We build machine axes for a large maker of packaging machines, which reopens our prices every year.
For these axes we need an AC servo motor with a holding brake and an absolute encoder.

1. Volume is 20,000 motors a year. It is a middle-priced product: once the ratings are met, cost decides. Bearings, seals and fasteners must have a second source.
2. Output is 1 kW at 3,000 rpm (3.18 N m, continuous), with 14.3 N m peak for one second. Top speed is 6,000 rpm.
3. The amplifier is fixed. It gives 200 V three-phase with at most 30 A peak, 5 V and a 3.6 V battery for the encoder, and RS-485. The brake gets 24 V, less 10% at worst.
4. Mounting takes its hole circle and pilot diameter from IEC FF100: 86 mm square flange, 80 h7 pilot 3 mm high, four 6.6 mm holes on 100 mm. The shaft is 16 h6, its tip 35 mm from the flange face, with a 5 x 5 x 25 key and an M5 end thread.
5. The shaft carries 340 N radially at mid-key together with 200 N axially, either way. Bearings last 10,000 h at 3,000 rpm.
6. Length behind the flange face is at most 180 mm and mass at most 5 kg. Three sides stay within the 86 mm square. On the fourth, where the leads leave, rigid parts reach at most 100 mm from the axis.
7. With power off, the brake holds 4 N m with under 1 degree of play. It does not stop moving loads.
8. Position is read to 17 bits a turn. Turns are counted with the amplifier off, on at most 20 µA.
9. Air is at 40 °C. The motor sits on a 305 x 305 x 12 mm aluminium plate, without a fan. The body is IP67, except shaft passage and lead plugs. Gear oil splashes the shaft side.
10. An 80 N pull on the power lead must do no harm.
11. The maker has a general machine shop, presses, winding and electronics assembly, and suppliers for castings, forgings, plastics, rubber, sheet metal, springs and surface treatment.

---

**What the ratings ask**

1. *Load cases.* 1,000 W at 314 rad/s is 3.18 N m. The peak of 14.3 N m loads key, teeth and magnets hardest. The 340 N act 20.5 mm ahead of the flange face. With bearing centres at 12 and 132.5 mm behind it, the front bearing carries 340 x 153 / 120.5 = 432 N and the rear one 92 N.

**Fitting motor, brake and encoder into 180 mm**

2. *Winding.* A distributed winding has crossing end turns that stand roughly 20 mm out of the core at each end. Coils on single teeth need 7.5 mm, which saves about 25 mm. The motor is 163 mm long behind the flange face, so the distributed winding would pass 180 mm. I take twelve teeth and ten poles.

3. *Brake place.* Behind the rear bearing, the brake would shed lining dust beside the encoder. I put it between rotor and rear bearing, and recess the bearing into the brake yoke. A 5 mm bracket wall then separates brake and encoder.

4. *Frame.* An extruded tube needs a separate front plate, with one more joint to seal and align. A cast housing with integral flange avoids that, and 20,000 a year pays for its die. A bracket and a cover close the rear.

**Torque from an 80 mm core**

5. *Stator.* The core is 80 mm outside, 48 mm in the bore and 63 mm long. At 6,000 rpm the flux alternates at 500 Hz, so the sheet is 0.35 mm M270-35A. A one-piece ring would need a winding needle between coils that end up about 1 mm apart. So each tooth is a bonded pack of 180 sheets, wound alone, and the packs are welded into a ring.

6. *Copper.* Each coil has 24 turns of 0.85 mm wire, four coils in series per phase. At 6 A that is 6 / 0.567 = 10.6 A/mm², too much for coils standing in air. Epoxy potting carries the heat to the housing. I estimate 0.59 N m/A, and 25.7 A at peak torque. The peak heats the copper by about 13 K in its one second.

7. *Rotor.* Twenty NdFeB magnets, 3 mm thick, sit in two rows offset by 3 degrees, half the 6 degree cogging period of 12 teeth and 10 poles. At 6,000 rpm each magnet pulls outward with 0.0076 kg x 0.0217 m x 628² = 65 N. A 0.25 mm glass-fibre wrap carries this at about 13 MPa, of several hundred it can bear. The running gap is 0.5 mm.

8. *Holding the stator.* The housing is shrunk on by 0.09 mm, more than the 0.05 to 0.06 mm by which aluminium outgrows steel at 100 °C. Six ribs in the housing key the potting as a second hold.

**Shaft loads**

9. *Bearings.* The wave washer's 60 N preload adds to an outward pull, so the front bearing sees 260 N axially and an equivalent load of about 684 N. A 6004 (9.4 kN) gives (9,400 / 684)³ = 2,600 million turns, or 14,000 h. A 6003 (6 kN) would give under 5,000 h. The 6004 is held both ways by shoulders and retaining rings; the 6002 behind floats.

10. *Shaft.* It is C45. Peak torque puts 14.3 / 0.008 = 1,790 N on the output key, or 45 MPa over 20 x 2 mm. The seal track is induction hardened.

**A brake that lets go when warm and worn**

11. *Torque.* Six springs press with 298 N in all on two faces at 27.8 mm mean radius: 2 x 0.3 x 298 x 0.0278 = 5.0 N m. At a worn gap of 0.25 mm it is 4.8 N m. This needs a lining with static friction of 0.3 or more.

12. *Release.* At 21.6 V and 110 °C the 1,320 turns carry 0.23 A, about 300 ampere-turns. I estimate a pull of 590 N across the new 0.12 mm gap and 305 N across 0.25 mm, where the springs give about 290 N. Spacers are picked in 0.02 mm grades to set the gap.

13. *Play.* The disc floats on a square hub with 0.08 mm of play, or 0.5 degrees. Above half the holding torque the armature also takes up its 0.2 mm on the spacers, another 0.3 degrees.

**Reading position at nearly 100 °C**

14. *Encoder.* An infrared lamp shines through a glass disc and a mask onto a detector. The disc is centred within 2 µm while the shaft turns, then glued. At 18 mm track radius that leaves 0.4 arc minute, which is calibrated out. With the amplifier off, a ring magnet and two magnetic sensors count turns, and optics and line driver are unpowered. Driver and controller aren't in the model yet and must be added to the board. The sensors are 1.1 mm high and only 0.8 mm is free between magnet and board, so they sit on the board's rear face.

**Keeping water out and leads in**

15. *Seals.* 1.5 mm O-rings lie in 1.2 mm of room (20% squeeze). Gaskets go from 2 to 1.5 mm, stopped by metal feet. An FKM lip seal faces the gear oil.

16. *Leads.* Power, brake and encoder leads leave through glands on one flat and plug in inside. The power gland holds 100 N. The earth core lies in a loop, so it is the last to take a pull.

**Making**

- Housing and bracket: A356, gravity die-cast, aged to T6 and machined. Their 10 mm screw lobes invite gas pores in pressure die casting, just where threads are cut.
- Cover and outlets: A380, pressure die-cast, with thin walls and draft.
- Laminations: stamped and bonded in the die. Rotor packs are reamed to H7.
- Insulators and encoder base: moulded PPS-GF40. Brake bobbin: moulded PBT-GF30.
- Brake yoke and hub: sintered. Armature and fixed plate: blanked and ground.
- Shaft: turned, milled, hardened, ground between centres.
- Balance rings, spacers and disc hub: turned from bar. Friction disc: hot-pressed. Brake springs: coiled. Slinger: stamped. Gaskets: die-cut.
- Stator coils: enamelled wire, wound on the insulated teeth. Link and encoder boards: FR4 with soldered parts.
- Bought: bearings, seals, rings, keys, dowels, screws, magnets, springy washers, glands, plugs, optics.

**Assembly and service**

1. Wind the teeth, weld the ring, solder the link board, shrink the housing on and pot.
2. Press the rotor packs over their key, glue and wrap the magnets, balance, and add the brake hub.
3. Fit the front bearing, guide the rotor in from behind, then add its retaining ring and the oil seal.
4. Build the brake, screw it into the bracket over the rear bearing, plug in its lead and test it on the bench.
5. With the brake open on 24 V, slide the bracket over the hub.
6. Fit the encoder, set its zero and plug in its lead through the cover's window. Then fit the cover, the outlets, the power lead and the output key.

For service, leads and cover come off by screws. The potted stator is replaced whole with its housing.

**Check against the brief**

1. Volume: dies and moulds suit it. Cost: not costed; suppliers' prices must settle it. Second source: met, with standard bearings, seals and screws.
2. 1 kW, 3.18 and 14.3 N m: to be tested. 6,000 rpm: not met on 200 V alone. The motor's own voltage there is 0.59 x 628 / √3 = 214 V with magnets at 90 °C and, as they gain 0.11% per K in cooling, about 230 V at 20 °C, so the amplifier must weaken the field, which the brief doesn't promise; the buyer must confirm before release that it can, and the torque left at that speed is to be tested with it.
3. Amplifier: 25.7 A rms estimated against 30 A, to be tested. The crest is 36 A: the buyer must confirm that 30 A is rms, or the coils need about a fifth more turns of thinner wire, which raises the voltage in point 2 as much. Brake at 21.6 V: to be tested; the worn margin is only about 5%, which spring scatter can use up, so the springs must be sorted by force. Encoder on 5 V, battery and RS-485: not met until driver and controller are on the board, then to be tested with the amplifier.
4. Mounting: met, with 86 mm flange, 80 h7 pilot, four 6.6 mm holes on 100 mm and 16 h6 shaft. The 16 mm diameter begins 5 mm ahead of the flange face, so 30 mm of it is usable.
5. Shaft load: met; 340 N x 26.5 mm bends the 19 mm ring groove with 13 MPa, about 40 with its notch, where C45 endures about 250. Bearing life: 14,000 h by load, calculated; the grease's life at this heat is to be tested.
6. Length 163 of 180 mm, side reach 87 of 100 mm, three sides within 86 mm: met. Mass: 4.4 kg estimated, to be weighed.
7. Brake: 4.8 N m worn, by calculation, to be tested. Play: 0.86 degrees at nominal sizes, not shown to stay under 1 degree: 0.02 mm more at the square hub uses up nearly all the rest, so the tolerances must be summed.
8. 17 bits: the disc carries them; reading them when hot is to be tested. Battery current: about 10 µA estimated, to be tested.
9. IP67, splashed gear oil and heat: to be tested. I expect up to 107 °C in the winding and 100 °C at the encoder, whose chips must be 125 °C grade. A JST GH plug and socket, listed to 85 °C, would fall 15 K short, so the encoder has a 1.25 mm pitch pair listed to 105 °C. There is no winding thermometer, which saves cores; the amplifier must estimate heat from current, which the buyer has yet to confirm.
10. Lead pull: the gland is rated for 100 N. A sideways pull, which rocks the outlet box on its two feet, is to be tested.
11. Means: sintering (brake yoke, hub) and laser welding (stator) have no named source, and one must be found; the rest fits.

The lip seal relies on the machine's oil; running dry at high speed would wear it, so I must ask the buyer whether the splash always reaches it.

design.py (build123d, millimetres) builds the pieces and their assembly, and ends with product, the parts list, where each made piece names the folder of its shop programs. Its other words: bodies: what moves as one, the first standing still; joins: how the copies of a body hold; joints: a tree, each at 0 in the pose drawn; after: joints that move first; flexible: thin and springy; stops: copies that meet at the end of a range; springs: their two ends; cables: drawn only; order: each copy with the way it comes from, and how far; show: about six seconds of the product at work; stands: false if it is held, hung or bolted down; mounted: what a wall, door or bench holds; in_place: wound, tied or threaded where it sits; carries: the load of its use; yearly: how many are made in a year; spec: the ratings, loads, sizes and flows of such a product; drives: what moves each axis; tools: tool points with their payload. Part 1 of 3:

FILE: design.py
"""AC servo motor, 1 kW, 86 mm flange, with holding brake and absolute encoder."""
import math

from build123d import *

# Names in _Z are stations along the shaft: 0 at the flange face, + toward the tip. The leads leave toward the motor's +X.

LEAD_IN = 0.5
EDGE_BREAK = 0.3
SLIP = 0.04  # on the diameter of a pilot
PRESS = 0.05  # rotor core on the shaft
BEARING_PRESS, KEY_PRESS = 0.01, 0.02  # k5 seats; P9 keyways and the dowel's hole
SHRINK = 0.09  # housing on stator; 0.04 is left at 100 C
MOULD_DRAFT, LEAST_DRAFT = 1, 0.5
M25, M3, M4, M5, M10, M12 = 2.5, 3, 4, 5, 10, 12
PITCH = {M25: 0.45, M3: 0.5, M4: 0.7, M5: 0.8, M10: 1, M12: 1.5}  # the last two are the glands' fine threads
CLEAR = {M25: 2.9, M3: 3.4, M4: 4.5}
CAP_HEAD = {M25: (4.5, 2), M3: (5.5, 2.5), M4: (7, 3)}  # ISO 4762: head, socket

# Frame section: four flats between four corner channels
FRAME = 86
FLAT = 58
LOBE_R = 4.5
CHANNEL_R = 5
LOBE_X, LOBE_Y = FRAME / 2 - LOBE_R, FLAT / 2 - LOBE_R
BRACKET_SCREWS = [(LOBE_X, LOBE_Y), (-LOBE_Y, LOBE_X), (-LOBE_X, -LOBE_Y), (LOBE_Y, -LOBE_X)]
COVER_SCREWS = [(x, -y) for x, y in BRACKET_SCREWS]
LOBE_THREAD, LOBE_DRILL = 12.2, 13.5
CAST_STOCK = 1
CAST_R, CAST_EDGE_R = 1.5, 0.8

# Housing; hole circle and pilot diameter as IEC 60072 FF100
FLANGE_T = 8
FLANGE_CORNER_D, FLANGE_CORNER_R = 115, 4
MOUNT_PCD, MOUNT_HOLE = 100, 6.6
PILOT_D, PILOT_H = 80, 3  # h7
HOUSING_L = 106
HOUSING_DRAFT = 0.5
HOUSING_CORE_DRAFT = 0.8
BOSS_DRAFT = 2
FRONT_WALL_Z = -1.5
NOSE_D, NOSE_Z = 49, -22
THROAT_D = 32
RIBS, RIB_T, RIB_Z, RIB_ANGLE = 6, 4, -13, 15  # they key the stator's resin, and end well short of insulators and coils
SPIGOT_D, SPIGOT_L = 80.4, 4.5
SPIGOT_BORE_L = SPIGOT_L + 0.5
DOWEL_D, DOWEL_L, DOWEL_HOLE_L, DOWEL_DRILL, DOWEL_DRILL_L = 3, 8, 4.5, 2.8, 6
DOWEL_AT, DOWEL_PLAY = COVER_SCREWS[0], 0.1

# Bearings, seals and retaining rings
FRONT_BEARING = (20, 42, 12, 27)  # 6004: bore, outside, width, inner ring
REAR_BEARING = (15, 32, 9, 20.4)  # 6002
FRONT_BEARING_Z, REAR_BEARING_Z = -18, -137  # rear faces
OIL_SEAL = (18, 35, 7)  # DIN 3760
LIP_PRELOAD, SEAL_PRESS = 0.4, 0.2  # on the diameter
BORE_RING = (44.5, 37, 1.75)  # DIN 472 42: groove, free edge, thickness
SHAFT_RING = (19, 24, 1.2)  # DIN 471 20
HUB_RING = (17, 22, 1.2)  # DIN 471 18
RING_PLAY = 0.1
BEARING_SHIM = (30, 42, 0.2)  # DIN 988, picked to leave under 0.05 of end float
BORE_RING_Z = FRONT_BEARING_Z - BEARING_SHIM[2] - BORE_RING[2]
ORING_D, ORING_CORD = 78, 1.5
ORING_GROOVE_W, ORING_AT = 2, 2.2
WAVE_WASHER = (25, 31.4, 0.3, 1.5)  # bore, outside, strip, fitted height

# Bracket
BRACKET_L = 35
BRACKET_DRAFT = 1.5
BRACKET_Z = -HOUSING_L - BRACKET_L
NOTCH_L, NOTCH_R = 5.5, 4
BRACKET_WALL = 5
BRACKET_ROOM_D, BRACKET_CORE_DRAFT = 75.6, 1.5
REAR_BOSS_D, REAR_BOSS_H = 38, 8
BRACKET_THROAT_D = 20  # passes the sleeve that presses the rear bearing's inner ring home
ENCODER_PILOT_D, ENCODER_PILOT_H = 24, 2
REAR_SEAT_FLOOR = REAR_BEARING_Z - WAVE_WASHER[3] - BRACKET_Z

# Cover
COVER_L = 14
COVER_DRAFT, COVER_STOCK = 1, 0.5
BULGE_D, BULGE_H, BULGE_DRAFT, BULGE_R = 69, 8, 5, 1.5
COVER_WALL = 2.5
LOBE_POCKET_D, LOBE_POCKET_L = 5.5, 11

# Stator: 12 teeth, star connected, 4 x 24 turns and 0.47 ohm a phase.
# With magnets at 90 C it gives 0.59 N m/A, 4.0 N m at 6.8 A and, with saturating teeth, 14.3 N m at 25.7 A.
TEETH = 12
STATOR_D, STATOR_BORE = 80, 48
STACK_L, SHEET_T = 63, 0.35
STACK_FRONT_Z = -23
STACK_Z = STACK_FRONT_Z - STACK_L
STACK_MID_Z = STACK_FRONT_Z - STACK_L / 2
LAYERS = round(STACK_L / SHEET_T)
TOOTH_ANGLE = 360 / TEETH
TOOTH_W, SHOE_W = 6.4, 9.6
SHOE_X, YOKE_X = 25.2, 35.4
TONGUE_R, TONGUE_AT = 0.7, 38.4
INDEX_GROOVE_R, WELD_GROOVE_R = 1, 0.5  # in each tooth's back for the fixtures, and at each joint for the weld's bead
STATOR_CLOCK = 18
INSULATOR_T, CHEEK_T, INSULATOR_R = 0.8, 0.85, 0.4  # the inside radius is under the wire's
INSULATOR_PLAY, FLANK_PLAY, STACK_PLAY = 0.1, 0.05, 0.3  # on each side
INSULATOR_L, INNER_CHEEK, OUTER_CHEEK = 78, 6.6, 8.5
PEG_W, PEG_L, START_GROOVE_W = 2.4, 1.2, 4.8
COPPER_D, WIRE_D = 0.85, 0.9  # bare and over the enamel
WIRE_PITCH, WIRE_LAYERS, WIRE_TURNS = 0.92, 3, 8
COIL_START, START_BEND_R = (37.6, -1.8), 1.4
COIL_X = (SHOE_X + YOKE_X) / 2
COIL_Y = TOOTH_W / 2 + FLANK_PLAY + INSULATOR_T + WIRE_D / 2
COIL_END = STACK_L / 2 + STACK_PLAY
COIL_FINISH = (COIL_X - WIRE_TURNS * WIRE_PITCH / 2, -COIL_Y - (WIRE_LAYERS - 1) * WIRE_PITCH)
BOARD_T = 1.6
LINK_BOARD_D, LINK_BOARD_BORE, COIL_HOLE = 79.4, 51, 1.1  # the resin is poured between its bore and the mandrel
VENT_D, VENT_ANGLES = 4, [TOOTH_ANGLE * k - STATOR_CLOCK for k in range(1, TEETH, 2)]  # notches in the board's rim
LINK_BOARD_Z = STACK_MID_Z - INSULATOR_L / 2 - BOARD_T
RESIN_SKIN = 1.5  # over the board and all its solder joints

# Shaft; keyways to DIN 6885
SHAFT_D, SHAFT_TIP_Z, SHAFT_SHOULDER_Z = 16, 35, 5  # h6
KEY_W, KEY_L, KEY_SHORT, KEYWAY_DEPTH = 5, 25, 2, 3
KEY_Z = SHAFT_TIP_Z - KEY_SHORT - KEY_L / 2
KEY_ANGLE = 225
TIP_THREAD, TIP_DRILL = 12, 15
FRONT_SEAT_Z = -3.2
COLLAR_D, CORE_SEAT_D, NECK_D, HUB_SEAT_D, STUB_D = 25, 22, 21, 18, 8  # the hub's seat is the 6002's abutment, 17 at least
KEYWAY_HEIGHT = 2.3  # in hub and core
STUB_Z, SHAFT_END_Z = -138, -145.5
STUB_THREAD, STUB_DRILL = 8, 10

# Rotor: 10 poles in two rows, offset by half a cogging period. The two packs are alike and share one key; the second is turned over.
POLES, ROWS, ROW_SKEW = 10, 2, 3
CORE_AF, CORE_RIB_H = 40.5, 0.6
CORE_SHEET_T = 0.5  # its flux is steady, so its sheet may be thicker than the stator's
CORE_LAYERS = round(STACK_L / CORE_SHEET_T)
MAGNET_W, MAGNET_T, MAGNET_EDGE, MAGNET_PLAY = 12, 3, 2, 0.15
WRAP_T = 0.25
BALANCE_D, BALANCE_T = 40, 2.5
BALANCE_PRESS = 0.07  # tighter than the core, as brass outgrows the shaft when the rotor is hot
BALANCE_BORE = CORE_SEAT_D + PRESS - BALANCE_PRESS  # the low limit of 22 M7

# Brake: 6 springs x 50 N on two faces at R28 hold 5 N m at the lining's least static friction, 0.3.
# At 21.6 V and 110 C the coil has 302 ampere-turns, and pulls 590 N across the new gap, 400 N across 0.2 and 305 N across 0.25,
# where the springs give 290 N: it still lets go when wear has doubled the gap.
YOKE_D, YOKE_BORE, YOKE_L, YOKE_RECESS_L = 73, 28, 24.5, 10
YOKE_Z = BRACKET_Z + BRACKET_WALL
GROOVE_IN_D, GROOVE_OUT_D, GROOVE_L = 47, 63, 20.5
SOCKET_SLOT_W, SOCKET_SLOT_L = 7.4, 6
BRAKE_PCD, GUIDE_ANGLE, BRAKE_MOUNT_ANGLE = 68, 60, 90
BRAKE_DOWEL_ANGLE, BRAKE_DOWEL_H = 150, 3.5  # it stands in the floor of the coil's groove, short of the bobbin
YOKE_THREAD, YOKE_DRILL = 6, 7.5
BOBBIN_T, BOBBIN_R, BOBBIN_PLAY, BOBBIN_L, BRAKE_COIL_D = 0.85, 0.5, 0.3, 20, 62.4
GATE_FLAT = 0.4  # on the bobbin's flanges, so that the gate's vestige clears the yoke
SPRINGS, SPRING_PCD, SPRING_D, SPRING_WIRE, SPRING_COILS, SPRING_FREE = 6, 37, 5.6, 1, 7, 15.5  # solid at 10.5
SPRING_POCKET_D, SPRING_POCKET_L = 6, 12
BRAKE_GAP = 0.12
SPRING_L = SPRING_POCKET_L + BRAKE_GAP
ARMATURE_T, ARMATURE_BORE, PLATE_T, PLATE_BORE = 3.8, 30, 2.8, 40
DISC_D, DISC_T, LINING_BORE, DISC_RELIEF = 61.2, 3, 50, 0.3  # its rim runs clear of the spacers, which keep it in reach of the hub's nose
DISC_PLAY, DISC_CORNER_R = 0.08, 2  # on the square hub: half a degree of backlash
SPACER_D, SPACER_BORE, GUIDE_PLAY = 6, 3.2, 0.2
SPACER_SINK = 0.8  # the spacers' ends stand in three seats of the fixed plate, and centre it
SPACER_L = BRAKE_GAP + ARMATURE_T + DISC_T + SPACER_SINK  # in grades 0.02 apart, picked for the gauged armature, disc and seats to give a gap of 0.11 to 0.13
POLE_Z = YOKE_Z + YOKE_L
ARMATURE_Z = POLE_Z + BRAKE_GAP
DISC_Z = ARMATURE_Z + ARMATURE_T
PLATE_Z = DISC_Z + DISC_T
HUB_AF, HUB_CORNER_D, HUB_L, HUB_Z, HUB_KEY_L = 23, 29, 12, -110.5, 10
HUB_LAND, HUB_NOSE_D, HUB_NOSE_L, HUB_NOSE_DRAFT = 0.3, 22, 1.5, 15  # the round nose centres the disc as the brake goes on
HUB_RING_Z = HUB_Z - RING_PLAY - HUB_RING[2]
SLINGER_D, SLINGER_T, SLINGER_FLAT_D, SLINGER_RIM_D, SLINGER_DISH = 37.2, 0.5, 19.5, 24, 0.7  # the yoke's recess holds it for the shaft
SLINGER_BORE = REAR_BEARING[0] + 0.1
SLINGER_Z = REAR_BEARING_Z + REAR_BEARING[2]

# Encoder; heights run rearward from the bracket's rear face
BASE_D, BASE_H, BASE_WALL, BASE_PLAY = 57, 10, 1.8, 0.1
BASE_PCD, BASE_SCREW_ANGLE, BASE_POST_D = 50, 60, 5.5
HEAD_DOWEL_L, HEAD_DOWEL_IN, HEAD_DOWEL_PCD, HEAD_DOWEL_ANGLE, HEAD_DOWEL_PLAY = 16, 4, 48, 30, 0.05  # they place the board
ENCODER_CLOCK, LOOP_R, LOOP_H = 120, 33, 6.5  # the cores run round the base, so that the cover lifts clear of the plug
TRACK_R, TRACK_ANGLE = 18, 120
LAMP_D, LAMP_RIM_D, LAMP_FOOT, LAMP_TOP = 4.7, 5.4, 1.5, 6.5  # TO-46
LAMP_LEG_D, LAMP_LEG_PITCH, LAMP_LEG_R, LAMP_LEG_HOLE = 0.45, 2.54, 24, 0.65
CODE_DISC_D, CODE_DISC_BORE, CODE_DISC_T, CODE_DISC_H = 42, 12, 1, 7.2
CENTRING_ROOM = 0.2  # in the disc's bore, so that its track can be pushed true on the turning shaft
TURN_MAGNET_D, TURN_MAGNET_T, TURN_SENSOR_R = 18, 1, 7.5  # counts turns on the battery
TURN_SENSOR = (2.9, 1.3, 1.1)  # SOT-23, too high for the room between magnet and board
DISC_HUB_D, DISC_HUB_GRIP, DISC_HUB_WEB, DISC_FLANGE_D, DISC_FLANGE_T = 13, 6, 4.3, 20, 1.5
DISC_SHIM = (4, 8, 0.5)  # DIN 988, picked to set 0.4 between disc and mask
DISC_HUB_Z = SHAFT_END_Z - DISC_SHIM[2]
DISC_SEAT = CODE_DISC_H - (BRACKET_Z - DISC_HUB_Z)
DETECTOR_W, DETECTOR_T, MASK_W, MASK_T = 5, 0.9, 4, 0.5
ENCODER_BOARD_BORE, BOARD_HOLE = 8, 2.7
SOCKET_X, SOCKET_WAYS, SOCKET_PITCH = 21, 6, 1.25

# Inner connectors: the socket's and the plug's (length, width, height), and how far the plug stands out.
SIGNAL_PAIR = ((4.1, 10.75, 4.25), (5.7, 8.75, 3), 2.7)
PHASE_PAIR = ((8, 14.6, 5.6), (15, 12.6, 3.6), 9)
BRAKE_PAIR = ((5.3, 7, 5), (12.3, 5.2, 3.2), 8.3)
BARB_L, BARB_W, BARB_H, BARB_IN = 1.2, 3, 0.3, 0.8
KEY_CHAMFER = 0.7  # on one side of each plug, so that it fits one way only
PHASE_SOCKET_X, PIN_X, PIN_D, PIN_HOLE = 34.5, 31.5, 1.3, 1.5
BRAKE_SOCKET_X, COIL_PIN_D, COIL_PIN_L, COIL_PIN_PITCH = 34.2, 0.6, 0.4, 2.5
PHASE_PLUG_Z = LINK_BOARD_Z - PHASE_PAIR[0][2] / 2
BRAKE_PLUG_Z = POLE_Z - SOCKET_SLOT_L + BRAKE_PAIR[0][2] / 2

# Lead outlets, on the far flat; places on a seat are (rearward, sideways) from its middle
POWER_LEAD_D, LEAD_D, PHASE_D, BRAKE_WIRE_D, SIGNAL_D = 6, 5, 1.6, 1, 0.9
GLANDS = {M10: (7, 13, 14.5, 18), M12: (8, 15, 16.7, 22)}  # EN 62444: thread's length, across flats, dome nut, height
GLAND_HEX_H, GLAND_NECK_H = 3.5, 2
OUTLET_R, OUTLET_WALL, OUTLET_BLEND, OUTLET_DRAFT = 3, 1.5, 0.8, 1.5
EAR_W, EAR_T, EAR_REACH, FOOT_D = 12, 4, 4, 5.6  # the feet under the ears stop the gasket's squeeze
FOOT_SEAT_D, FOOT_SINK = 5.7, 0.7  # each foot drops into a spot face, which places the outlet over its threads
OUTLET_THREAD, OUTLET_DRILL = 5.3, 6  # blind
GASKET_T, GASKET_FITTED, GASKET_W = 2, 1.5, 2.8
FOOT_L = GASKET_FITTED + FOOT_SINK
BOX_L, BOX_W, BOX_ROOF, BOX_Z, BOX_SEAT_X = 30, 34, 12, -90, 43.5
BOX_TURRET_D, BOX_TURRET_AT = 17, 4.5
PAD_W, PAD_FRONT_Z, PAD_FOOT_X = 50, -74, 41.5
CAP_L, CAP_W, CAP_ROOF, CAP_TURRET_D, CAP_Z, CAP_SEAT_X = 13.6, 30, 7, 13, -148, 42.4
BRAKE_SEAT_STOCK = 1.5  # cast on the bracket's far flat, so that it cleans up at its narrow end
WINDOW_W, PHASE_WINDOW_L, WINDOW_L, SIGNAL_WINDOW_Z = 5, 17, 12, -149.3  # each passes its inner plug
EARTH_AT, LUG_T, LUG_L, LUG_BARREL_D, LOCK_WASHER_T = (-8.5, 10.5), 0.8, 8, 3, 0.4
EARTH_LOOP_R = 6.5
PLUG_L, PLUG_RIM, PLUG_PITCH, POWER_PITCH = 24, 1.5, 4.2, 5.7
PHASE_PINS = [(PIN_X, k * PLUG_PITCH) for k in (-1, 0, 1)]
BOX_SCREWS, CAP_SCREWS = ([(0, side * (width / 2 + EAR_REACH)) for side in (1, -1)] for width in (BOX_W, CAP_W))

ON_FACE = (Align.CENTER, Align.CENTER, Align.MIN)


def polar(r, angle):
    return r * math.cos(math.radians(angle)), r * math.sin(math.radians(angle))


def circle_of(pcd, count, start=0):
    return [polar(pcd / 2, start + k * 360 / count) for k in range(count)]


def lean(length, draft):
    return length * math.tan(math.radians(draft))


def chamfered(corners):
    """A lathe outline (diameter, z), in which a third figure chamfers that corner."""
    points = []
    for k, (d, z, *size) in enumerate(corners):
        if not size:
            points.append((d, z))
            continue
        for other in (corners[k - 1], corners[(k + 1) % len(corners)]):
            share = size[0] / math.hypot((other[0] - d) / 2, other[1] - z)
            points.append((d + (other[0] - d) * share, z + (other[1] - z) * share))
    return points


def half_section(corners):
    with BuildSketch(Plane.XZ) as section:
        with BuildLine():
            Polyline([(d / 2, z) for d, z in chamfered(corners)], close=True)
        make_face()
    return section.sketch


def ring_section(bore, outside, z0, z1, edge=0):
    edge = (edge,) if edge else ()
    return half_section([(bore, z0, *edge), (outside, z0, *edge), (outside, z1, *edge), (bore, z1, *edge)])


def bore_section(corners):
    return half_section([(0, corners[0][1]), *corners, (0, corners[-1][1])])


def rims(part, *heights):
    """The circular edges about the shaft's axis at these heights."""
    return [edge for edge in part.edges().filter_by(GeomType.CIRCLE) if any((edge.arc_center - (0, 0, z)).length < 0.01 for z in heights)]


def drafted_wall(length, width, height, draft):
    with BuildPart() as wall:
        with BuildSketch():
            Rectangle(length, width)
        extrude(amount=height, taper=draft)
    return wall.part


def stepped_hole(d, depth, drill_d, drill_depth):
    """A tapped or reamed blind hole, going down from z = 0."""
    with BuildPart() as hole:
        point = drill_depth + lean(drill_d / 2, 20)
        revolve(half_section([(0, 0), (d, 0), (d, -depth), (drill_d, -depth), (drill_d, -drill_depth), (0, -point)]), Axis.Z)
    return hole.part


def tapped_hole(d, depth, drill_depth):
    return stepped_hole(d, depth, d - PITCH[d], drill_depth)


def foot_seat():
    """The spot face for an outlet's foot, with the thread for its screw."""
    thread = tapped_hole(M3, OUTLET_THREAD, OUTLET_DRILL)
    with BuildPart() as seat:
        add(thread)
        revolve(bore_section([(FOOT_SEAT_D + 2 * EDGE_BREAK, 0), (FOOT_SEAT_D, -EDGE_BREAK), (FOOT_SEAT_D, -FOOT_SINK)]), Axis.Z)
    return seat.part


def from_below(points, z):
    return [Location((x, y, z), (180, 0, 0)) for x, y in points]


def from_above(points, z):
    return [Location((x, y, z)) for x, y in points]


def far_flat(x, z):
    """An outlet's seat: its Z points out of the motor and its X to the rear."""
    return Plane(origin=(x, 0, z), x_dir=(0, 0, -1), z_dir=(1, 0, 0))


def window(x, z, length):
    """The way for an inner plug through the far flat."""
    with BuildPart() as way:
        with BuildSketch(far_flat(x, z)):
            SlotOverall(length, WINDOW_W, rotation=90)
        extrude(amount=-10)
    return way.part


def flange_section():
    with BuildSketch() as section:
        Rectangle(FRAME, FRAME)
        Circle(FLANGE_CORNER_D / 2, mode=Mode.INTERSECT)
        fillet(section.vertices(), FLANGE_CORNER_R)
    return section.sketch


def frame_section(far_stock=0):
    with BuildSketch() as section:
        with Locations((far_stock / 2, 0)):
            Rectangle(FRAME + far_stock, FLAT)
        Rectangle(FLAT, FRAME)
        corners = section.vertices().sort_by_distance((0, 0, 0))
        fillet(corners[4:], LOBE_R)
        fillet(section.vertices().sort_by_distance((0, 0, 0))[:4], CHANNEL_R)
    return section.sketch


# ---------------------------------------------------------------- frame

FRONT_SEAT_FLOOR_Z = FRONT_BEARING_Z + FRONT_BEARING[2]
SEAL_Z = PILOT_H - OIL_SEAL[2]
HOUSING_MOUTH_D = STATOR_D - 2 * CAST_STOCK
STATOR_SEAT = [(SPIGOT_D + 2 * LEAD_IN, -HOUSING_L), (SPIGOT_D, -HOUSING_L + 2 * LEAD_IN), (SPIGOT_D, -HOUSING_L + SPIGOT_BORE_L),
               (STATOR_D, -HOUSING_L + SPIGOT_BORE_L + LEAD_IN), (STATOR_D, STACK_FRONT_Z), (STATOR_D - 5 * CAST_STOCK, STACK_FRONT_Z)]
FRONT_SEAT = [(FRONT_BEARING[1] + 2 * LEAD_IN, NOSE_Z), (FRONT_BEARING[1], NOSE_Z + LEAD_IN), (FRONT_BEARING[1], FRONT_SEAT_FLOOR_Z),
              (THROAT_D, FRONT_SEAT_FLOOR_Z), (THROAT_D, SEAL_Z + CAST_STOCK)]
SEAL_SEAT = [(OIL_SEAL[1] + 2 * EDGE_BREAK, PILOT_H), (OIL_SEAL[1], PILOT_H - 2 * EDGE_BREAK), (OIL_SEAL[1], SEAL_Z), (THROAT_D - 4 * CAST_STOCK, SEAL_Z)]
PILOT = [(PILOT_D - 2 * EDGE_BREAK, PILOT_H), (PILOT_D, PILOT_H - EDGE_BREAK), (PILOT_D, 0),
         (FLANGE_CORNER_D - 2 * CAST_EDGE_R, 0), (FLANGE_CORNER_D + 2 * CAST_EDGE_R, -2 * CAST_EDGE_R)]


def stator_room():
    """The cored room round the bearing nose and its ribs."""
    rear = -HOUSING_L - CAST_STOCK
    floor_d = HOUSING_MOUTH_D - 2 * lean(FRONT_WALL_Z - rear, HOUSING_CORE_DRAFT)
    root_d = NOSE_D + 2 * lean(FRONT_WALL_Z - NOSE_Z, BOSS_DRAFT)
    wall = drafted_wall((HOUSING_MOUTH_D - NOSE_D) / 2 + RIB_T, RIB_T, -RIB_Z, BOSS_DRAFT)
    with BuildPart() as rib:
        add(wall)
        fillet(rib.faces().sort_by(Axis.Z)[-1].edges().filter_by(Axis.X), CAST_EDGE_R)
    with BuildPart() as room:
        revolve(bore_section([(HOUSING_MOUTH_D, rear), (floor_d, FRONT_WALL_Z), (root_d, FRONT_WALL_Z), (NOSE_D, NOSE_Z)]), Axis.Z)
        with PolarLocations((NOSE_D + HOUSING_MOUTH_D) / 4, RIBS, RIB_ANGLE):
            add(rib.part, rotation=(180, 0, 0), mode=Mode.SUBTRACT)
        fillet([edge for edge in room.edges() if edge.bounding_box().min.Z > RIB_Z - CAST_R], CAST_R)
    return room.part


def housing_casting():
    skin = PILOT_H + CAST_STOCK
    rear = -HOUSING_L - CAST_STOCK
    seat_d, throat_d, seal_d = (d - 2 * CAST_STOCK for d in (FRONT_BEARING[1], THROAT_D, OIL_SEAL[1]))
    room = stator_room()
    with BuildPart() as casting:
        # The channels blend into the flange's ears, and the blend runs out at the flats
        Cylinder(FLANGE_CORNER_D / 2 + CAST_R, FLANGE_T, align=ON_FACE)
        chamfer(casting.edges().sort_by(Axis.Z)[-1], CAST_R + CAST_EDGE_R)
        extrude(frame_section(), amount=-rear, taper=HOUSING_DRAFT)
        fillet(casting.faces().filter_by(Plane.XY).sort_by(Axis.Z)[1].inner_wires()[0].edges(), CAST_R)
        extrude(flange_section(), amount=-rear, taper=HOUSING_DRAFT, mode=Mode.INTERSECT)
        mirror(about=Plane.XY, mode=Mode.REPLACE)
        extrude(flange_section(), amount=CAST_STOCK, taper=BOSS_DRAFT)
        with BuildSketch():
            Circle(PILOT_D / 2 + CAST_STOCK)
        extrude(amount=skin, taper=BOSS_DRAFT)
        # Pad for the outlet box
        with BuildSketch(far_flat(PAD_FOOT_X, PAD_FRONT_Z)):
            RectangleRounded(2 * BOX_L, PAD_W, OUTLET_R, align=(Align.MIN, Align.CENTER))
        extrude(amount=BOX_SEAT_X + CAST_STOCK - PAD_FOOT_X, taper=BULGE_DRAFT)
        split(bisect_by=Plane.XY.offset(rear), keep=Keep.TOP)
        add(room, mode=Mode.SUBTRACT)
        # Cored seats of bearing and seal
        seat_floor, seal_floor = FRONT_SEAT_FLOOR_Z - CAST_STOCK, SEAL_Z + CAST_STOCK
        revolve(bore_section([(seat_d, NOSE_Z), (seat_d - 2 * lean(seat_floor - NOSE_Z, BOSS_DRAFT), seat_floor), (throat_d, seat_floor),
                              (throat_d - CAST_STOCK, seal_floor), (seal_d - CAST_STOCK, seal_floor), (seal_d, skin)]), Axis.Z, mode=Mode.SUBTRACT)
        fillet(rims(casting, seat_floor), CAST_R)
    return casting.part


def make_housing():
    casting = housing_casting()
    screw_hole = tapped_hole(M4, LOBE_THREAD, LOBE_DRILL)
    dowel_hole = stepped_hole(DOWEL_D - KEY_PRESS, DOWEL_L / 2, DOWEL_DRILL, DOWEL_DRILL_L)
    outlet_hole, plug_way = foot_seat(), window(BOX_SEAT_X, PHASE_PLUG_Z, PHASE_WINDOW_L)
    with BuildPart() as mount_hole:
        mouth = MOUNT_HOLE + 2 * EDGE_BREAK
        revolve(bore_section([(mouth, 0), (MOUNT_HOLE, -EDGE_BREAK), (MOUNT_HOLE, EDGE_BREAK - FLANGE_T), (mouth, -FLANGE_T)]), Axis.Z)
    with BuildPart() as housing:
        add(casting)
        split(bisect_by=Plane.XY.offset(-HOUSING_L), keep=Keep.TOP)
        revolve(bore_section([*PILOT, (PILOT[-1][0], 2 * PILOT_H)]), Axis.Z, mode=Mode.SUBTRACT)
        for seat in (STATOR_SEAT, FRONT_SEAT, SEAL_SEAT):
            revolve(bore_section(seat), Axis.Z, mode=Mode.SUBTRACT)
        revolve(ring_section(0, BORE_RING[0], BORE_RING_Z, BORE_RING_Z + BORE_RING[2] + RING_PLAY), Axis.Z, mode=Mode.SUBTRACT)
        with PolarLocations(MOUNT_PCD / 2, 4, 45):
            add(mount_hole.part, mode=Mode.SUBTRACT)
        with Locations(from_below(BRACKET_SCREWS, -HOUSING_L)):
            add(screw_hole, mode=Mode.SUBTRACT)
        with Locations(from_below([DOWEL_AT], -HOUSING_L)):
            add(dowel_hole, mode=Mode.SUBTRACT)
        # Seat of the outlet box, with its window and threads
        seat = far_flat(BOX_SEAT_X, BOX_Z)
        split(bisect_by=seat, keep=Keep.BOTTOM)
        add(plug_way, mode=Mode.SUBTRACT)
        with BuildSketch(seat):
            with Locations(EARTH_AT):
                Circle(M3 / 2)
        extrude(amount=-10, mode=Mode.SUBTRACT)
        with Locations(seat), Locations(BOX_SCREWS):
            add(outlet_hole, mode=Mode.SUBTRACT)
    return housing.part


def spigot_outline(face, way):
    tip = face + way * SPIGOT_L
    return [(SPIGOT_D - SLIP - 2 * LEAD_IN, tip), (SPIGOT_D - SLIP, tip - way * LEAD_IN), (SPIGOT_D - SLIP, face), (MOUNT_PCD + 4, face)]


REAR_BOSS_TOP = BRACKET_WALL + REAR_BOSS_H
REAR_SEAT = [(REAR_BEARING[1] + 2 * LEAD_IN, REAR_BOSS_TOP), (REAR_BEARING[1], REAR_BOSS_TOP - LEAD_IN), (REAR_BEARING[1], REAR_SEAT_FLOOR),
             (BRACKET_THROAT_D, REAR_SEAT_FLOOR), (BRACKET_THROAT_D, -ENCODER_PILOT_H - 1)]
BRAKE_SEAT_D = YOKE_D + 0.4
ENCODER_SEAT_D = BRAKE_PCD + 6
BRAKE_SCREWS = circle_of(BRAKE_PCD, 3, BRAKE_MOUNT_ANGLE)
BRAKE_DOWEL = polar((GROOVE_IN_D + GROOVE_OUT_D) / 4, BRAKE_DOWEL_ANGLE)
HEAD_DOWELS = circle_of(HEAD_DOWEL_PCD, 2, HEAD_DOWEL_ANGLE)
WALL_DOWELS = [BRAKE_DOWEL, *circle_of(HEAD_DOWEL_PCD, 2, ENCODER_CLOCK - HEAD_DOWEL_ANGLE)]
BASE_SCREWS = circle_of(BASE_PCD, 3, BASE_SCREW_ANGLE)


def bracket_casting():
    """Its origin is the middle of the rear face."""
    front, floor = BRACKET_L + SPIGOT_L, BRACKET_WALL + CAST_STOCK
    spigot_d = SPIGOT_D + 2 * CAST_STOCK
    outline = frame_section(BRAKE_SEAT_STOCK)
    with BuildPart() as casting:
        extrude(outline, amount=CAST_STOCK, taper=BOSS_DRAFT)
        mirror(about=Plane.XY, mode=Mode.REPLACE)
        extrude(outline, amount=BRACKET_L + CAST_STOCK, taper=BRACKET_DRAFT)
        revolve(bore_section([(spigot_d, -SPIGOT_L), (spigot_d + CAST_STOCK, 0), (spigot_d + CAST_STOCK, BRACKET_L), (spigot_d, front)]), Axis.Z)
        # Brake room, bearing boss and encoder pilot
        boss_d, seat_d = REAR_BOSS_D + 2 * CAST_STOCK, REAR_BEARING[1] - 2 * CAST_STOCK
        throat_d, pilot_d = BRACKET_THROAT_D - 2 * CAST_STOCK, ENCODER_PILOT_D + 2 * CAST_STOCK
        revolve(bore_section([
            (BRACKET_ROOM_D, front), (BRACKET_ROOM_D - 2 * lean(front - floor, BRACKET_CORE_DRAFT), floor),
            (boss_d + 2 * lean(REAR_BOSS_H, BOSS_DRAFT), floor), (boss_d, REAR_BOSS_TOP), (seat_d, REAR_BOSS_TOP),
            (seat_d - 2 * CAST_STOCK, REAR_SEAT_FLOOR + CAST_STOCK), (throat_d, REAR_SEAT_FLOOR + CAST_STOCK),
            (throat_d - CAST_STOCK, -ENCODER_PILOT_H), (pilot_d, -ENCODER_PILOT_H), (pilot_d + CAST_STOCK, -CAST_STOCK),
            (BRACKET_ROOM_D - CAST_STOCK, -CAST_STOCK), (BRACKET_ROOM_D, -SPIGOT_L)]), Axis.Z, mode=Mode.SUBTRACT)
        fillet(rims(casting, -CAST_STOCK, REAR_SEAT_FLOOR + CAST_STOCK, floor), CAST_R)
    return casting.part


def make_bracket():
    casting = bracket_casting()
    screw_hole = tapped_hole(M4, LOBE_THREAD, LOBE_DRILL)
    dowel_hole = stepped_hole(DOWEL_D + DOWEL_PLAY, DOWEL_HOLE_L, DOWEL_DRILL, DOWEL_DRILL_L)
    outlet_hole, plug_way = foot_seat(), window(CAP_SEAT_X, BRAKE_PLUG_Z - BRACKET_Z, WINDOW_L)
    boss_d = REAR_BOSS_D - SLIP
    with BuildPart() as bracket:
        add(casting)
        for face, way in ((0, -1), (BRACKET_L, 1)):
            outline = spigot_outline(face, way)
            revolve(half_section([*outline, (outline[-1][0], outline[0][1])]), Axis.Z, mode=Mode.SUBTRACT)
            groove = face + way * ORING_AT
            revolve(ring_section(ORING_D, FRAME, groove - ORING_GROOVE_W / 2, groove + ORING_GROOVE_W / 2), Axis.Z, mode=Mode.SUBTRACT)
        revolve(bore_section(REAR_SEAT), Axis.Z, mode=Mode.SUBTRACT)
        # Seats and pilots of the brake yoke and the encoder base
        revolve(half_section([(boss_d - 2 * LEAD_IN, REAR_BOSS_TOP), (boss_d, REAR_BOSS_TOP - LEAD_IN), (boss_d, BRACKET_WALL),
                              (BRAKE_SEAT_D, BRACKET_WALL), (BRAKE_SEAT_D, REAR_BOSS_TOP)]), Axis.Z, mode=Mode.SUBTRACT)
        revolve(half_section([(ENCODER_PILOT_D - 2 * EDGE_BREAK, -ENCODER_PILOT_H), (ENCODER_PILOT_D, EDGE_BREAK - ENCODER_PILOT_H),
                              (ENCODER_PILOT_D, 0), (ENCODER_SEAT_D, 0), (ENCODER_SEAT_D, -ENCODER_PILOT_H)]), Axis.Z, mode=Mode.SUBTRACT)
        # Open notches for the heads of the bracket screws
        with BuildSketch():
            with PolarLocations(0, 4):
                with Locations((LOBE_X - NOTCH_R, LOBE_Y - NOTCH_R)):
                    RectangleRounded(4 * NOTCH_R, 4 * NOTCH_R, NOTCH_R, align=Align.MIN)
        extrude(amount=NOTCH_L, mode=Mode.SUBTRACT)
        with Locations(BRACKET_SCREWS):
            Hole(CLEAR[M4] / 2)
        with Locations(from_below(COVER_SCREWS, 0)):
            add(screw_hole, mode=Mode.SUBTRACT)
        with Locations(from_above([DOWEL_AT], BRACKET_L)):
            add(dowel_hole, mode=Mode.SUBTRACT)
        with Locations(BRAKE_SCREWS):
            Hole(CLEAR[M3] / 2)
        with Locations(BASE_SCREWS):
            Hole(M25 / 2)
        with Locations(WALL_DOWELS):
            Hole((DOWEL_D - KEY_PRESS) / 2)
        # Seat of the brake lead's cap, with its window and threads
        seat = far_flat(CAP_SEAT_X, BRAKE_PLUG_Z - BRACKET_Z)
        split(bisect_by=seat, keep=Keep.BOTTOM)
        add(plug_way, mode=Mode.SUBTRACT)
        with Locations(seat), Locations(CAP_SCREWS):
            add(outlet_hole, mode=Mode.SUBTRACT)
    return bracket.part


COVER_MOUTH_D = SPIGOT_D - 2 * COVER_STOCK
COVER_SEAT = [(SPIGOT_D + 2 * LEAD_IN, 0), (SPIGOT_D, -2 * LEAD_IN), (SPIGOT_D, -SPIGOT_BORE_L), (SPIGOT_D - 3, -SPIGOT_BORE_L)]


def cover_casting():
    """Its origin is the middle of the face that meets the bracket."""
    step, floor = COVER_WALL - COVER_L, COVER_WALL - COVER_L - BULGE_H
    room_d = BULGE_D - 2 * COVER_WALL
    with BuildPart() as casting:
        extrude(frame_section(), amount=COVER_L, taper=COVER_DRAFT)
        mirror(about=Plane.XY, mode=Mode.REPLACE)
        fillet(casting.faces().sort_by(Axis.Z)[0].edges(), CAST_EDGE_R)
        extrude(frame_section(), amount=COVER_STOCK, taper=BOSS_DRAFT)
        revolve(bore_section([(BULGE_D, -COVER_L), (BULGE_D - 2 * lean(BULGE_H, BULGE_DRAFT), -COVER_L - BULGE_H)]), Axis.Z)
        fillet(casting.faces().sort_by(Axis.Z)[0].edges(), BULGE_R)
        revolve(bore_section([(COVER_MOUTH_D, COVER_STOCK), (COVER_MOUTH_D - 2 * lean(COVER_L, BOSS_DRAFT), step), (room_d, step),
                              (room_d - 2 * lean(BULGE_H, BULGE_DRAFT), floor)]), Axis.Z, mode=Mode.SUBTRACT)
        fillet(rims(casting, step, -COVER_L, floor), CAST_EDGE_R)
        with Locations(from_below(BRACKET_SCREWS, COVER_STOCK)):
            Cone(LOBE_POCKET_D / 2, LOBE_POCKET_D / 2 - lean(LOBE_POCKET_L, BULGE_DRAFT), LOBE_POCKET_L, align=ON_FACE, mode=Mode.SUBTRACT)
        with Locations(from_below(COVER_SCREWS, COVER_STOCK)):
            Cone(M4 / 2, M4 / 2 - lean(COVER_L, BOSS_DRAFT), COVER_L + COVER_STOCK, align=ON_FACE, mode=Mode.SUBTRACT)
    return casting.part


def make_cover():
    casting = cover_casting()
    outlet_hole, plug_way = foot_seat(), window(CAP_SEAT_X, SIGNAL_WINDOW_Z - BRACKET_Z, WINDOW_L)
    with BuildPart() as cover:
        add(casting)
        split(bisect_by=Plane.XY, keep=Keep.BOTTOM)
        revolve(bore_section(COVER_SEAT), Axis.Z, mode=Mode.SUBTRACT)
        with Locations(COVER_SCREWS):
            Hole(CLEAR[M4] / 2)
        seat = far_flat(CAP_SEAT_X, CAP_Z - BRACKET_Z)
        split(bisect_by=seat, keep=Keep.BOTTOM)
        add(plug_way, mode=Mode.SUBTRACT)
        with Locations(seat), Locations(CAP_SCREWS):
            add(outlet_hole, mode=Mode.SUBTRACT)
    return cover.part


# ---------------------------------------------------------------- stator

def make_stator_lamination():
    half = TOOTH_ANGLE / 2
    side = [(STATOR_BORE / 2 - 2, SHOE_W / 2), (SHOE_X, SHOE_W / 2), (SHOE_X, TOOTH_W / 2), (YOKE_X, TOOTH_W / 2),
            (YOKE_X, lean(YOKE_X, half)), polar(STATOR_D, half)]
    with BuildPart() as lamination:
        with BuildSketch():
            Polygon(*[(x, -y) for x, y in side], *side[::-1], align=None)
            Circle((STATOR_D + SHRINK) / 2, mode=Mode.INTERSECT)
            Circle(STATOR_BORE / 2, mode=Mode.SUBTRACT)
            with Locations(polar(TONGUE_AT, half)):
                Circle(TONGUE_R)
            with Locations(polar(TONGUE_AT, -half)):
                Circle(TONGUE_R + SLIP / 2, mode=Mode.SUBTRACT)
            with Locations((STATOR_D / 2, 0)):
                Circle(INDEX_GROOVE_R, mode=Mode.SUBTRACT)
            with Locations(polar(STATOR_D / 2, half), polar(STATOR_D / 2, -half)):
                Circle(WELD_GROOVE_R, mode=Mode.SUBTRACT)
        extrude(amount=SHEET_T)
    return lamination.part


def make_insulator():
    """Half a coil former, about the middle of its tooth; two of them close round it, peg in notch."""
    x0, x1 = SHOE_X + INSULATOR_PLAY, YOKE_X - INSULATOR_PLAY
    flank, end = TOOTH_W / 2 + FLANK_PLAY, COIL_END
    with BuildPart() as hollow_ends:
        with BuildSketch(Plane.YZ.offset(x0 + CHEEK_T)):
            SlotCenterToCenter(2 * end, 2 * flank, rotation=90)
            Rectangle(2 * flank, 2 * (end + INSULATOR_T), mode=Mode.SUBTRACT)
        extrude(amount=x1 - x0 - 2 * CHEEK_T)
        fillet(hollow_ends.edges(), INSULATOR_R)
    with BuildPart() as insulator:
        with BuildSketch(Plane.YZ.offset(x0 + CHEEK_T / 2)):
            SlotCenterToCenter(2 * end, 2 * (flank + INSULATOR_T), rotation=90)
        extrude(amount=x1 - x0 - CHEEK_T)
        split(bisect_by=Plane.XZ, keep=Keep.BOTTOM)
        for x, reach in ((x0 + CHEEK_T / 2, INNER_CHEEK), (x1 - CHEEK_T / 2, OUTER_CHEEK)):
            cheek = drafted_wall(CHEEK_T, INSULATOR_L, reach, LEAST_DRAFT)
            with Locations((x, 0, 0)):
                add(cheek, rotation=(-90, 0, 0))
        roots = insulator.edges().filter_by_position(Axis.Y, LEAD_IN, flank + INSULATOR_T + LEAD_IN)
        fillet([edge for edge in roots if abs(edge.center().Z) < INSULATOR_L / 2 - LEAD_IN and abs(edge.center().X - COIL_X) > 1], INSULATOR_R)
        add(hollow_ends.part, mode=Mode.SUBTRACT)
        # Room for the tooth; its rounded mouths lead in between shoe and yoke
        with BuildSketch(Plane.YZ):
            RectangleRounded(2 * flank, 2 * end, INSULATOR_R)
        extrude(amount=STATOR_D, mode=Mode.SUBTRACT)
        fillet(insulator.edges().filter_by(Axis.Z).filter_by_position(Axis.Y, flank - EDGE_BREAK, flank + EDGE_BREAK), INSULATOR_R + INSULATOR_T)
        with Locations((COIL_X, 0, end + INSULATOR_T / 2)):
            Box(PEG_W, 2 * PEG_L, INSULATOR_T)
        with Locations((COIL_X, 0, -end - INSULATOR_T / 2)):
            Box(PEG_W + 2 * INSULATOR_PLAY, 2 * (PEG_L + INSULATOR_PLAY), INSULATOR_T, mode=Mode.SUBTRACT)
        # Groove for the start of the wire
        groove_l = INSULATOR_L - 2 * (end + flank + INSULATOR_T)
        with Locations((x1, 0, INSULATOR_L / 2), (x1, 0, -INSULATOR_L / 2)):
            Box(2 * (CHEEK_T + INSULATOR_R), START_GROOVE_W, groove_l + 2 * INSULATOR_PLAY, mode=Mode.SUBTRACT)
    return insulator.part


def coil_straights():
    """The wire's straight runs, from start to finish. It steps over at the front and changes layer at the rear."""
    tail, apex = LINK_BOARD_Z - STACK_MID_Z, -COIL_END - COIL_Y
    x = COIL_X + WIRE_TURNS * WIRE_PITCH / 2
    runs = [((*COIL_START, tail), (*COIL_START, apex - START_BEND_R)),
            ((COIL_START[0] - START_BEND_R, COIL_START[1], apex), (x + START_BEND_R, COIL_START[1], apex)),
            ((x, COIL_START[1] + START_BEND_R, apex), (x, 0, apex))]
    for layer in range(WIRE_LAYERS):
        y = COIL_Y + layer * WIRE_PITCH
        for _ in range(WIRE_TURNS):
            runs.append(((x, y, -COIL_END), (x, y, COIL_END)))
            x += WIRE_PITCH if layer % 2 else -WIRE_PITCH
            runs.append(((x, -y, COIL_END), (x, -y, -COIL_END)))
    runs[-1] = (runs[-1][0], (*COIL_FINISH, tail))
    return [(Vector(start), Vector(end)) for start, end in runs]


def make_coil():
    runs = coil_straights()
    with BuildPart() as coil:
        with BuildLine() as path:
            Line(*runs[0])
            for (start, end), following in zip(runs, runs[1:]):
                TangentArc(end, following[0], tangent=end - start)
                Line(*following)
        with BuildSketch(Plane(runs[0][0])):
            Circle(WIRE_D / 2)
        sweep(path=path.wire(), clean=False)
    return coil.part


BOARD_PINS = [tuple(Vector(at).rotate(Axis.Z, -STATOR_CLOCK))[:2] for at in PHASE_PINS]


def link_board_outline():
    with BuildSketch() as outline:
        Circle(LINK_BOARD_D / 2)
        Circle(LINK_BOARD_BORE / 2, mode=Mode.SUBTRACT)
        with Locations([polar(LINK_BOARD_D / 2, angle) for angle in VENT_ANGLES]):
            Circle(VENT_D / 2, mode=Mode.SUBTRACT)
    return outline.sketch


def make_link_board():
    outline = link_board_outline()
    with BuildPart() as board:
        with BuildSketch():
            add(outline)
            with PolarLocations(0, TEETH):
                with Locations(COIL_START, COIL_FINISH):
                    Circle(COIL_HOLE / 2, mode=Mode.SUBTRACT)
            with Locations(BOARD_PINS):
                Circle(PIN_HOLE / 2, mode=Mode.SUBTRACT)
        extrude(amount=BOARD_T)
    return board.part


def make_potting():
    """Poured under vacuum with the flange down, from the housing's floor to above the link board. A plain mandrel of the teeth's bore
    seals on the end of the bearing nose and draws out rearward; a silicone dummy plug shuts the phase socket and its window."""
    room, board = stator_room(), link_board_outline()
    rear, slot_d = -INSULATOR_L / 2 - BOARD_T, 2 * (YOKE_X - INSULATOR_T)
    socket_l, socket_w, _ = PHASE_PAIR[0]
    with BuildPart() as resin:
        revolve(ring_section(STATOR_BORE, STATOR_D, STACK_L / 2, -STACK_MID_Z), Axis.Z)
        with Locations((0, 0, -STACK_MID_Z)):
            add(room, rotation=(0, 0, -STATOR_CLOCK), mode=Mode.INTERSECT)
        revolve(half_section([(STATOR_BORE, rear - RESIN_SKIN), (STATOR_D, rear - RESIN_SKIN), (STATOR_D, -STACK_L / 2), (slot_d, -STACK_L / 2),
                              (slot_d, STACK_L / 2), (STATOR_BORE, STACK_L / 2)]), Axis.Z)
        with PolarLocations(SHOE_X, TEETH):
            Box(TOOTH_W, SHOE_W, STACK_L, mode=Mode.SUBTRACT)
        with BuildSketch():
            with PolarLocations(COIL_X, TEETH):
                Rectangle(YOKE_X - SHOE_X, WIRE_PITCH - 2 * COIL_FINISH[1])
            with PolarLocations(YOKE_X, TEETH):
                Rectangle(CHEEK_T + INSULATOR_PLAY, 2 * OUTER_CHEEK, align=(Align.MAX, Align.CENTER))
            with PolarLocations(YOKE_X, TEETH), Locations((0, COIL_START[1])):
                Rectangle(2 * (COIL_START[0] - YOKE_X) + WIRE_PITCH, WIRE_PITCH)
        extrude(amount=INSULATOR_L / 2, both=True, mode=Mode.SUBTRACT)
        extrude(Pos(0, 0, rear) * board, amount=BOARD_T, mode=Mode.SUBTRACT)
        with BuildSketch(Plane.XY.offset(rear)):
            with PolarLocations(PHASE_SOCKET_X - socket_l / 2, 1, -STATOR_CLOCK):
                Rectangle(2 * socket_l, socket_w, align=(Align.MIN, Align.CENTER))
        extrude(amount=-RESIN_SKIN, mode=Mode.SUBTRACT)
    return resin.part


# ---------------------------------------------------------------- rotor

CORE_FRONT_Z, CORE_REAR_Z = STACK_FRONT_Z + BALANCE_T, STACK_Z - BALANCE_T - 2 * LEAD_IN

# Steps (diameter, from, to), from each end toward the collar
FRONT_STEPS = [(SHAFT_D, SHAFT_TIP_Z, SHAFT_SHOULDER_Z), (OIL_SEAL[0], SHAFT_SHOULDER_Z, FRONT_SEAT_Z),
               (FRONT_BEARING[0] + BEARING_PRESS, FRONT_SEAT_Z, FRONT_BEARING_Z)]
REAR_STEPS = [(STUB_D - SLIP / 2, SHAFT_END_Z, STUB_Z), (REAR_BEARING[0] + BEARING_PRESS, STUB_Z, SLINGER_Z + SLINGER_T),
              (HUB_SEAT_D - SLIP, SLINGER_Z + SLINGER_T, HUB_Z + HUB_L), (NECK_D, HUB_Z + HUB_L, CORE_REAR_Z),
              (CORE_SEAT_D + PRESS, CORE_REAR_Z, CORE_FRONT_Z)]
SHAFT_GROOVES = [(SHAFT_RING[0], FRONT_SEAT_FLOOR_Z, FRONT_SEAT_FLOOR_Z + SHAFT_RING[2] + RING_PLAY),
                 (HUB_RING[0], HUB_RING_Z - RING_PLAY, HUB_RING_Z + HUB_RING[2])]
KEYWAYS = [(SHAFT_D / 2 - KEYWAY_DEPTH, KEY_Z, KEY_L), (HUB_SEAT_D / 2 - KEYWAY_DEPTH, HUB_Z + HUB_L / 2, HUB_KEY_L),
           (CORE_SEAT_D / 2 - KEYWAY_DEPTH, STACK_MID_Z, STACK_L)]  # floor, middle, length
SHOULDERS = (SLINGER_Z + SLINGER_T, HUB_Z + HUB_L, CORE_REAR_Z)  # these keep their flat


def stepped(steps):
    return [corner for d, start, end in steps for corner in ((d, start, EDGE_BREAK if start in SHOULDERS else LEAD_IN), (d, end))]


def make_shaft():
    tip_hole, stub_hole = tapped_hole(M5, TIP_THREAD, TIP_DRILL), tapped_hole(M3, STUB_THREAD, STUB_DRILL)
    with BuildPart() as shaft:
        revolve(bore_section([*stepped(FRONT_STEPS), (COLLAR_D, FRONT_BEARING_Z), (COLLAR_D, CORE_FRONT_Z), *stepped(REAR_STEPS)[::-1]]), Axis.Z)
        for d, z0, z1 in SHAFT_GROOVES:
            revolve(ring_section(d, COLLAR_D, z0, z1), Axis.Z, mode=Mode.SUBTRACT)
        for floor, z, length in KEYWAYS:
            with BuildSketch(far_flat(floor, z)):
                SlotOverall(length, KEY_W - KEY_PRESS)
            extrude(amount=KEY_W, mode=Mode.SUBTRACT)
        # Tapped ends, with 60 degree centres for grinding
        with Locations(from_above([(0, 0)], SHAFT_TIP_Z)):
            add(tip_hole, mode=Mode.SUBTRACT)
            CounterSinkHole(M5 / 2, M5 / 2 + LEAD_IN, M5, 60)
        with Locations(from_below([(0, 0)], SHAFT_END_Z)):
            add(stub_hole, mode=Mode.SUBTRACT)
            CounterSinkHole(M3 / 2, M3 / 2 + LEAD_IN, M3, 60)
    return shaft.part


def parallel_key(length):
    with BuildPart() as key:
        with BuildSketch():
            SlotOverall(length, KEY_W)
        extrude(amount=KEY_W)
        chamfer(key.edges().filter_by(Plane.XY), EDGE_BREAK)
    return key.part


def make_output_key():
    return parallel_key(KEY_L)


def make_hub_key():
    return parallel_key(HUB_KEY_L)


def make_core_key():
    return parallel_key(STACK_L)


def make_rotor_lamination(bore=CORE_SEAT_D):
    with BuildPart() as lamination:
        with BuildSketch():
            RegularPolygon(CORE_AF / 2 + CORE_RIB_H, POLES, major_radius=False, rotation=180 / POLES + ROW_SKEW / 2)
            with PolarLocations(CORE_AF / 2, POLES, ROW_SKEW / 2):
                Rectangle(MAGNET_T, MAGNET_W + MAGNET_PLAY, align=(Align.MIN, Align.CENTER), mode=Mode.SUBTRACT)
            Circle(bore / 2, mode=Mode.SUBTRACT)
            Rectangle(CORE_SEAT_D / 2 + KEYWAY_HEIGHT, KEY_W + SLIP, align=(Align.MIN, Align.CENTER), mode=Mode.SUBTRACT)
        extrude(amount=CORE_SHEET_T)
    return lamination.part


def make_magnet():
    x, y = CORE_AF / 2, MAGNET_W / 2
    with BuildPart() as magnet:
        with BuildSketch():
            with BuildLine():
                Polyline((x + MAGNET_EDGE, y), (x, y), (x, -y), (x + MAGNET_EDGE, -y))
                ThreePointArc((x + MAGNET_EDGE, -y), (x + MAGNET_T, 0), (x + MAGNET_EDGE, y))
            make_face()
        extrude(amount=STACK_L / ROWS)
    return magnet.part


def plain_ring(bore, outside, length, edge=0):
    with BuildPart() as ring:
        revolve(ring_section(bore, outside, 0, length, edge), Axis.Z)
    return ring.part


def make_wrap():
    return plain_ring(CORE_AF + 2 * MAGNET_T, CORE_AF + 2 * (MAGNET_T + WRAP_T), STACK_L)


def make_balance_ring():
    return plain_ring(BALANCE_BORE, BALANCE_D, BALANCE_T, LEAD_IN)


# ---------------------------------------------------------------- brake

GUIDES = circle_of(BRAKE_PCD, 3, GUIDE_ANGLE)
SPRING_SEATS = circle_of(SPRING_PCD, SPRINGS, 30)
YOKE_RECESS = [(REAR_BOSS_D + 2 * LEAD_IN, 0), (REAR_BOSS_D, LEAD_IN), (REAR_BOSS_D, YOKE_RECESS_L), (YOKE_BORE - 1, YOKE_RECESS_L)]


def make_brake_yoke():
    screw_hole = tapped_hole(M3, YOKE_THREAD, YOKE_DRILL)
    with BuildPart() as yoke:
        revolve(ring_section(YOKE_BORE, YOKE_D, 0, YOKE_L), Axis.Z)
        revolve(bore_section(YOKE_RECESS), Axis.Z, mode=Mode.SUBTRACT)
        revolve(ring_section(GROOVE_IN_D, GROOVE_OUT_D, YOKE_L - GROOVE_L, YOKE_L), Axis.Z, mode=Mode.SUBTRACT)
        with Locations(from_above(SPRING_SEATS, YOKE_L)):
            Hole(SPRING_POCKET_D / 2, SPRING_POCKET_L)
        with Locations((BRAKE_PCD / 2, 0, YOKE_L)):
            Box(YOKE_D - GROOVE_OUT_D, SOCKET_SLOT_W, 2 * SOCKET_SLOT_L, mode=Mode.SUBTRACT)
        with Locations(from_above(GUIDES, YOKE_L) + from_below(BRAKE_SCREWS, 0)):
            add(screw_hole, mode=Mode.SUBTRACT)
        with Locations(BRAKE_DOWEL):
            Hole((DOWEL_D + DOWEL_PLAY) / 2)
    return yoke.part


BOBBIN_BORE, BOBBIN_D = GROOVE_IN_D + BOBBIN_PLAY, GROOVE_OUT_D - BOBBIN_PLAY
BOBBIN_MOUTH = BOBBIN_BORE + lean(BOBBIN_L, MOULD_DRAFT)
BOBBIN_CORE_D = BOBBIN_MOUTH + 2 * BOBBIN_T
BOBBIN_ROOT_T = BOBBIN_T + lean((BOBBIN_D - BOBBIN_CORE_D) / 2, BOSS_DRAFT)


def make_bobbin():
    with BuildPart() as bobbin:
        revolve(half_section([(BOBBIN_BORE, BOBBIN_L / 2), (BOBBIN_MOUTH, 0), (BOBBIN_D, 0), (BOBBIN_D, BOBBIN_T),
                              (BOBBIN_CORE_D, BOBBIN_ROOT_T), (BOBBIN_CORE_D, BOBBIN_L / 2)]), Axis.Z)
        fillet(rims(bobbin, BOBBIN_ROOT_T), BOBBIN_R)
        fillet(min(rims(bobbin, 0), key=lambda edge: edge.radius), BOBBIN_R + BOBBIN_T)
        split(bisect_by=Plane.ZX.offset(BOBBIN_D / 2 - GATE_FLAT), keep=Keep.BOTTOM)
        mirror(about=Plane.XY.offset(BOBBIN_L / 2))
    return bobbin.part


def make_brake_coil():
    with BuildPart() as coil:
        revolve(ring_section(BOBBIN_CORE_D, BRAKE_COIL_D, 0, BOBBIN_L - 2 * BOBBIN_ROOT_T), Axis.Z)
        fillet(coil.edges().filter_by(GeomType.CIRCLE).sort_by(SortBy.RADIUS)[:2], BOBBIN_R)
    return coil.part


def make_brake_spring():
    return plain_ring(SPRING_D - 2 * SPRING_WIRE, SPRING_D, SPRING_L)


def brake_plate(bore, slot_w, thickness):
    """A ring with three slots for the guides."""
    with BuildPart() as plate:
        with BuildSketch():
            Circle(YOKE_D / 2)
            Circle(bore / 2, mode=Mode.SUBTRACT)
            with PolarLocations(YOKE_D / 2, 3, GUIDE_ANGLE):
                SlotCenterToCenter(YOKE_D - BRAKE_PCD, slot_w, mode=Mode.SUBTRACT)
        extrude(amount=thickness)
    return plate.part


def make_armature():
    return brake_plate(ARMATURE_BORE, SPACER_D + GUIDE_PLAY, ARMATURE_T)


def make_fixed_plate():
    blank = brake_plate(PLATE_BORE, CLEAR[M3], PLATE_T)
    with BuildPart() as plate:
        add(blank)
        with BuildSketch():
            with PolarLocations(YOKE_D / 2, 3, GUIDE_ANGLE):
                SlotCenterToCenter(YOKE_D - BRAKE_PCD, SPACER_D + GUIDE_PLAY)
        extrude(amount=SPACER_SINK, mode=Mode.SUBTRACT)
    return plate.part


def make_spacer():
    return plain_ring(SPACER_BORE, SPACER_D, SPACER_L, EDGE_BREAK)


def make_friction_disc(stock=0, square=HUB_AF + DISC_PLAY):
    with BuildPart() as disc:
        revolve(bore_section([(LINING_BORE - 2 * DISC_RELIEF, DISC_RELIEF), (LINING_BORE + 2 * stock, -stock), (DISC_D, -stock), (DISC_D, DISC_T + stock),
                              (LINING_BORE + 2 * stock, DISC_T + stock), (LINING_BORE - 2 * DISC_RELIEF, DISC_T - DISC_RELIEF)]), Axis.Z)
        with BuildSketch():
            RectangleRounded(square, square, DISC_CORNER_R)
        extrude(amount=DISC_T, mode=Mode.SUBTRACT)
    return disc.part
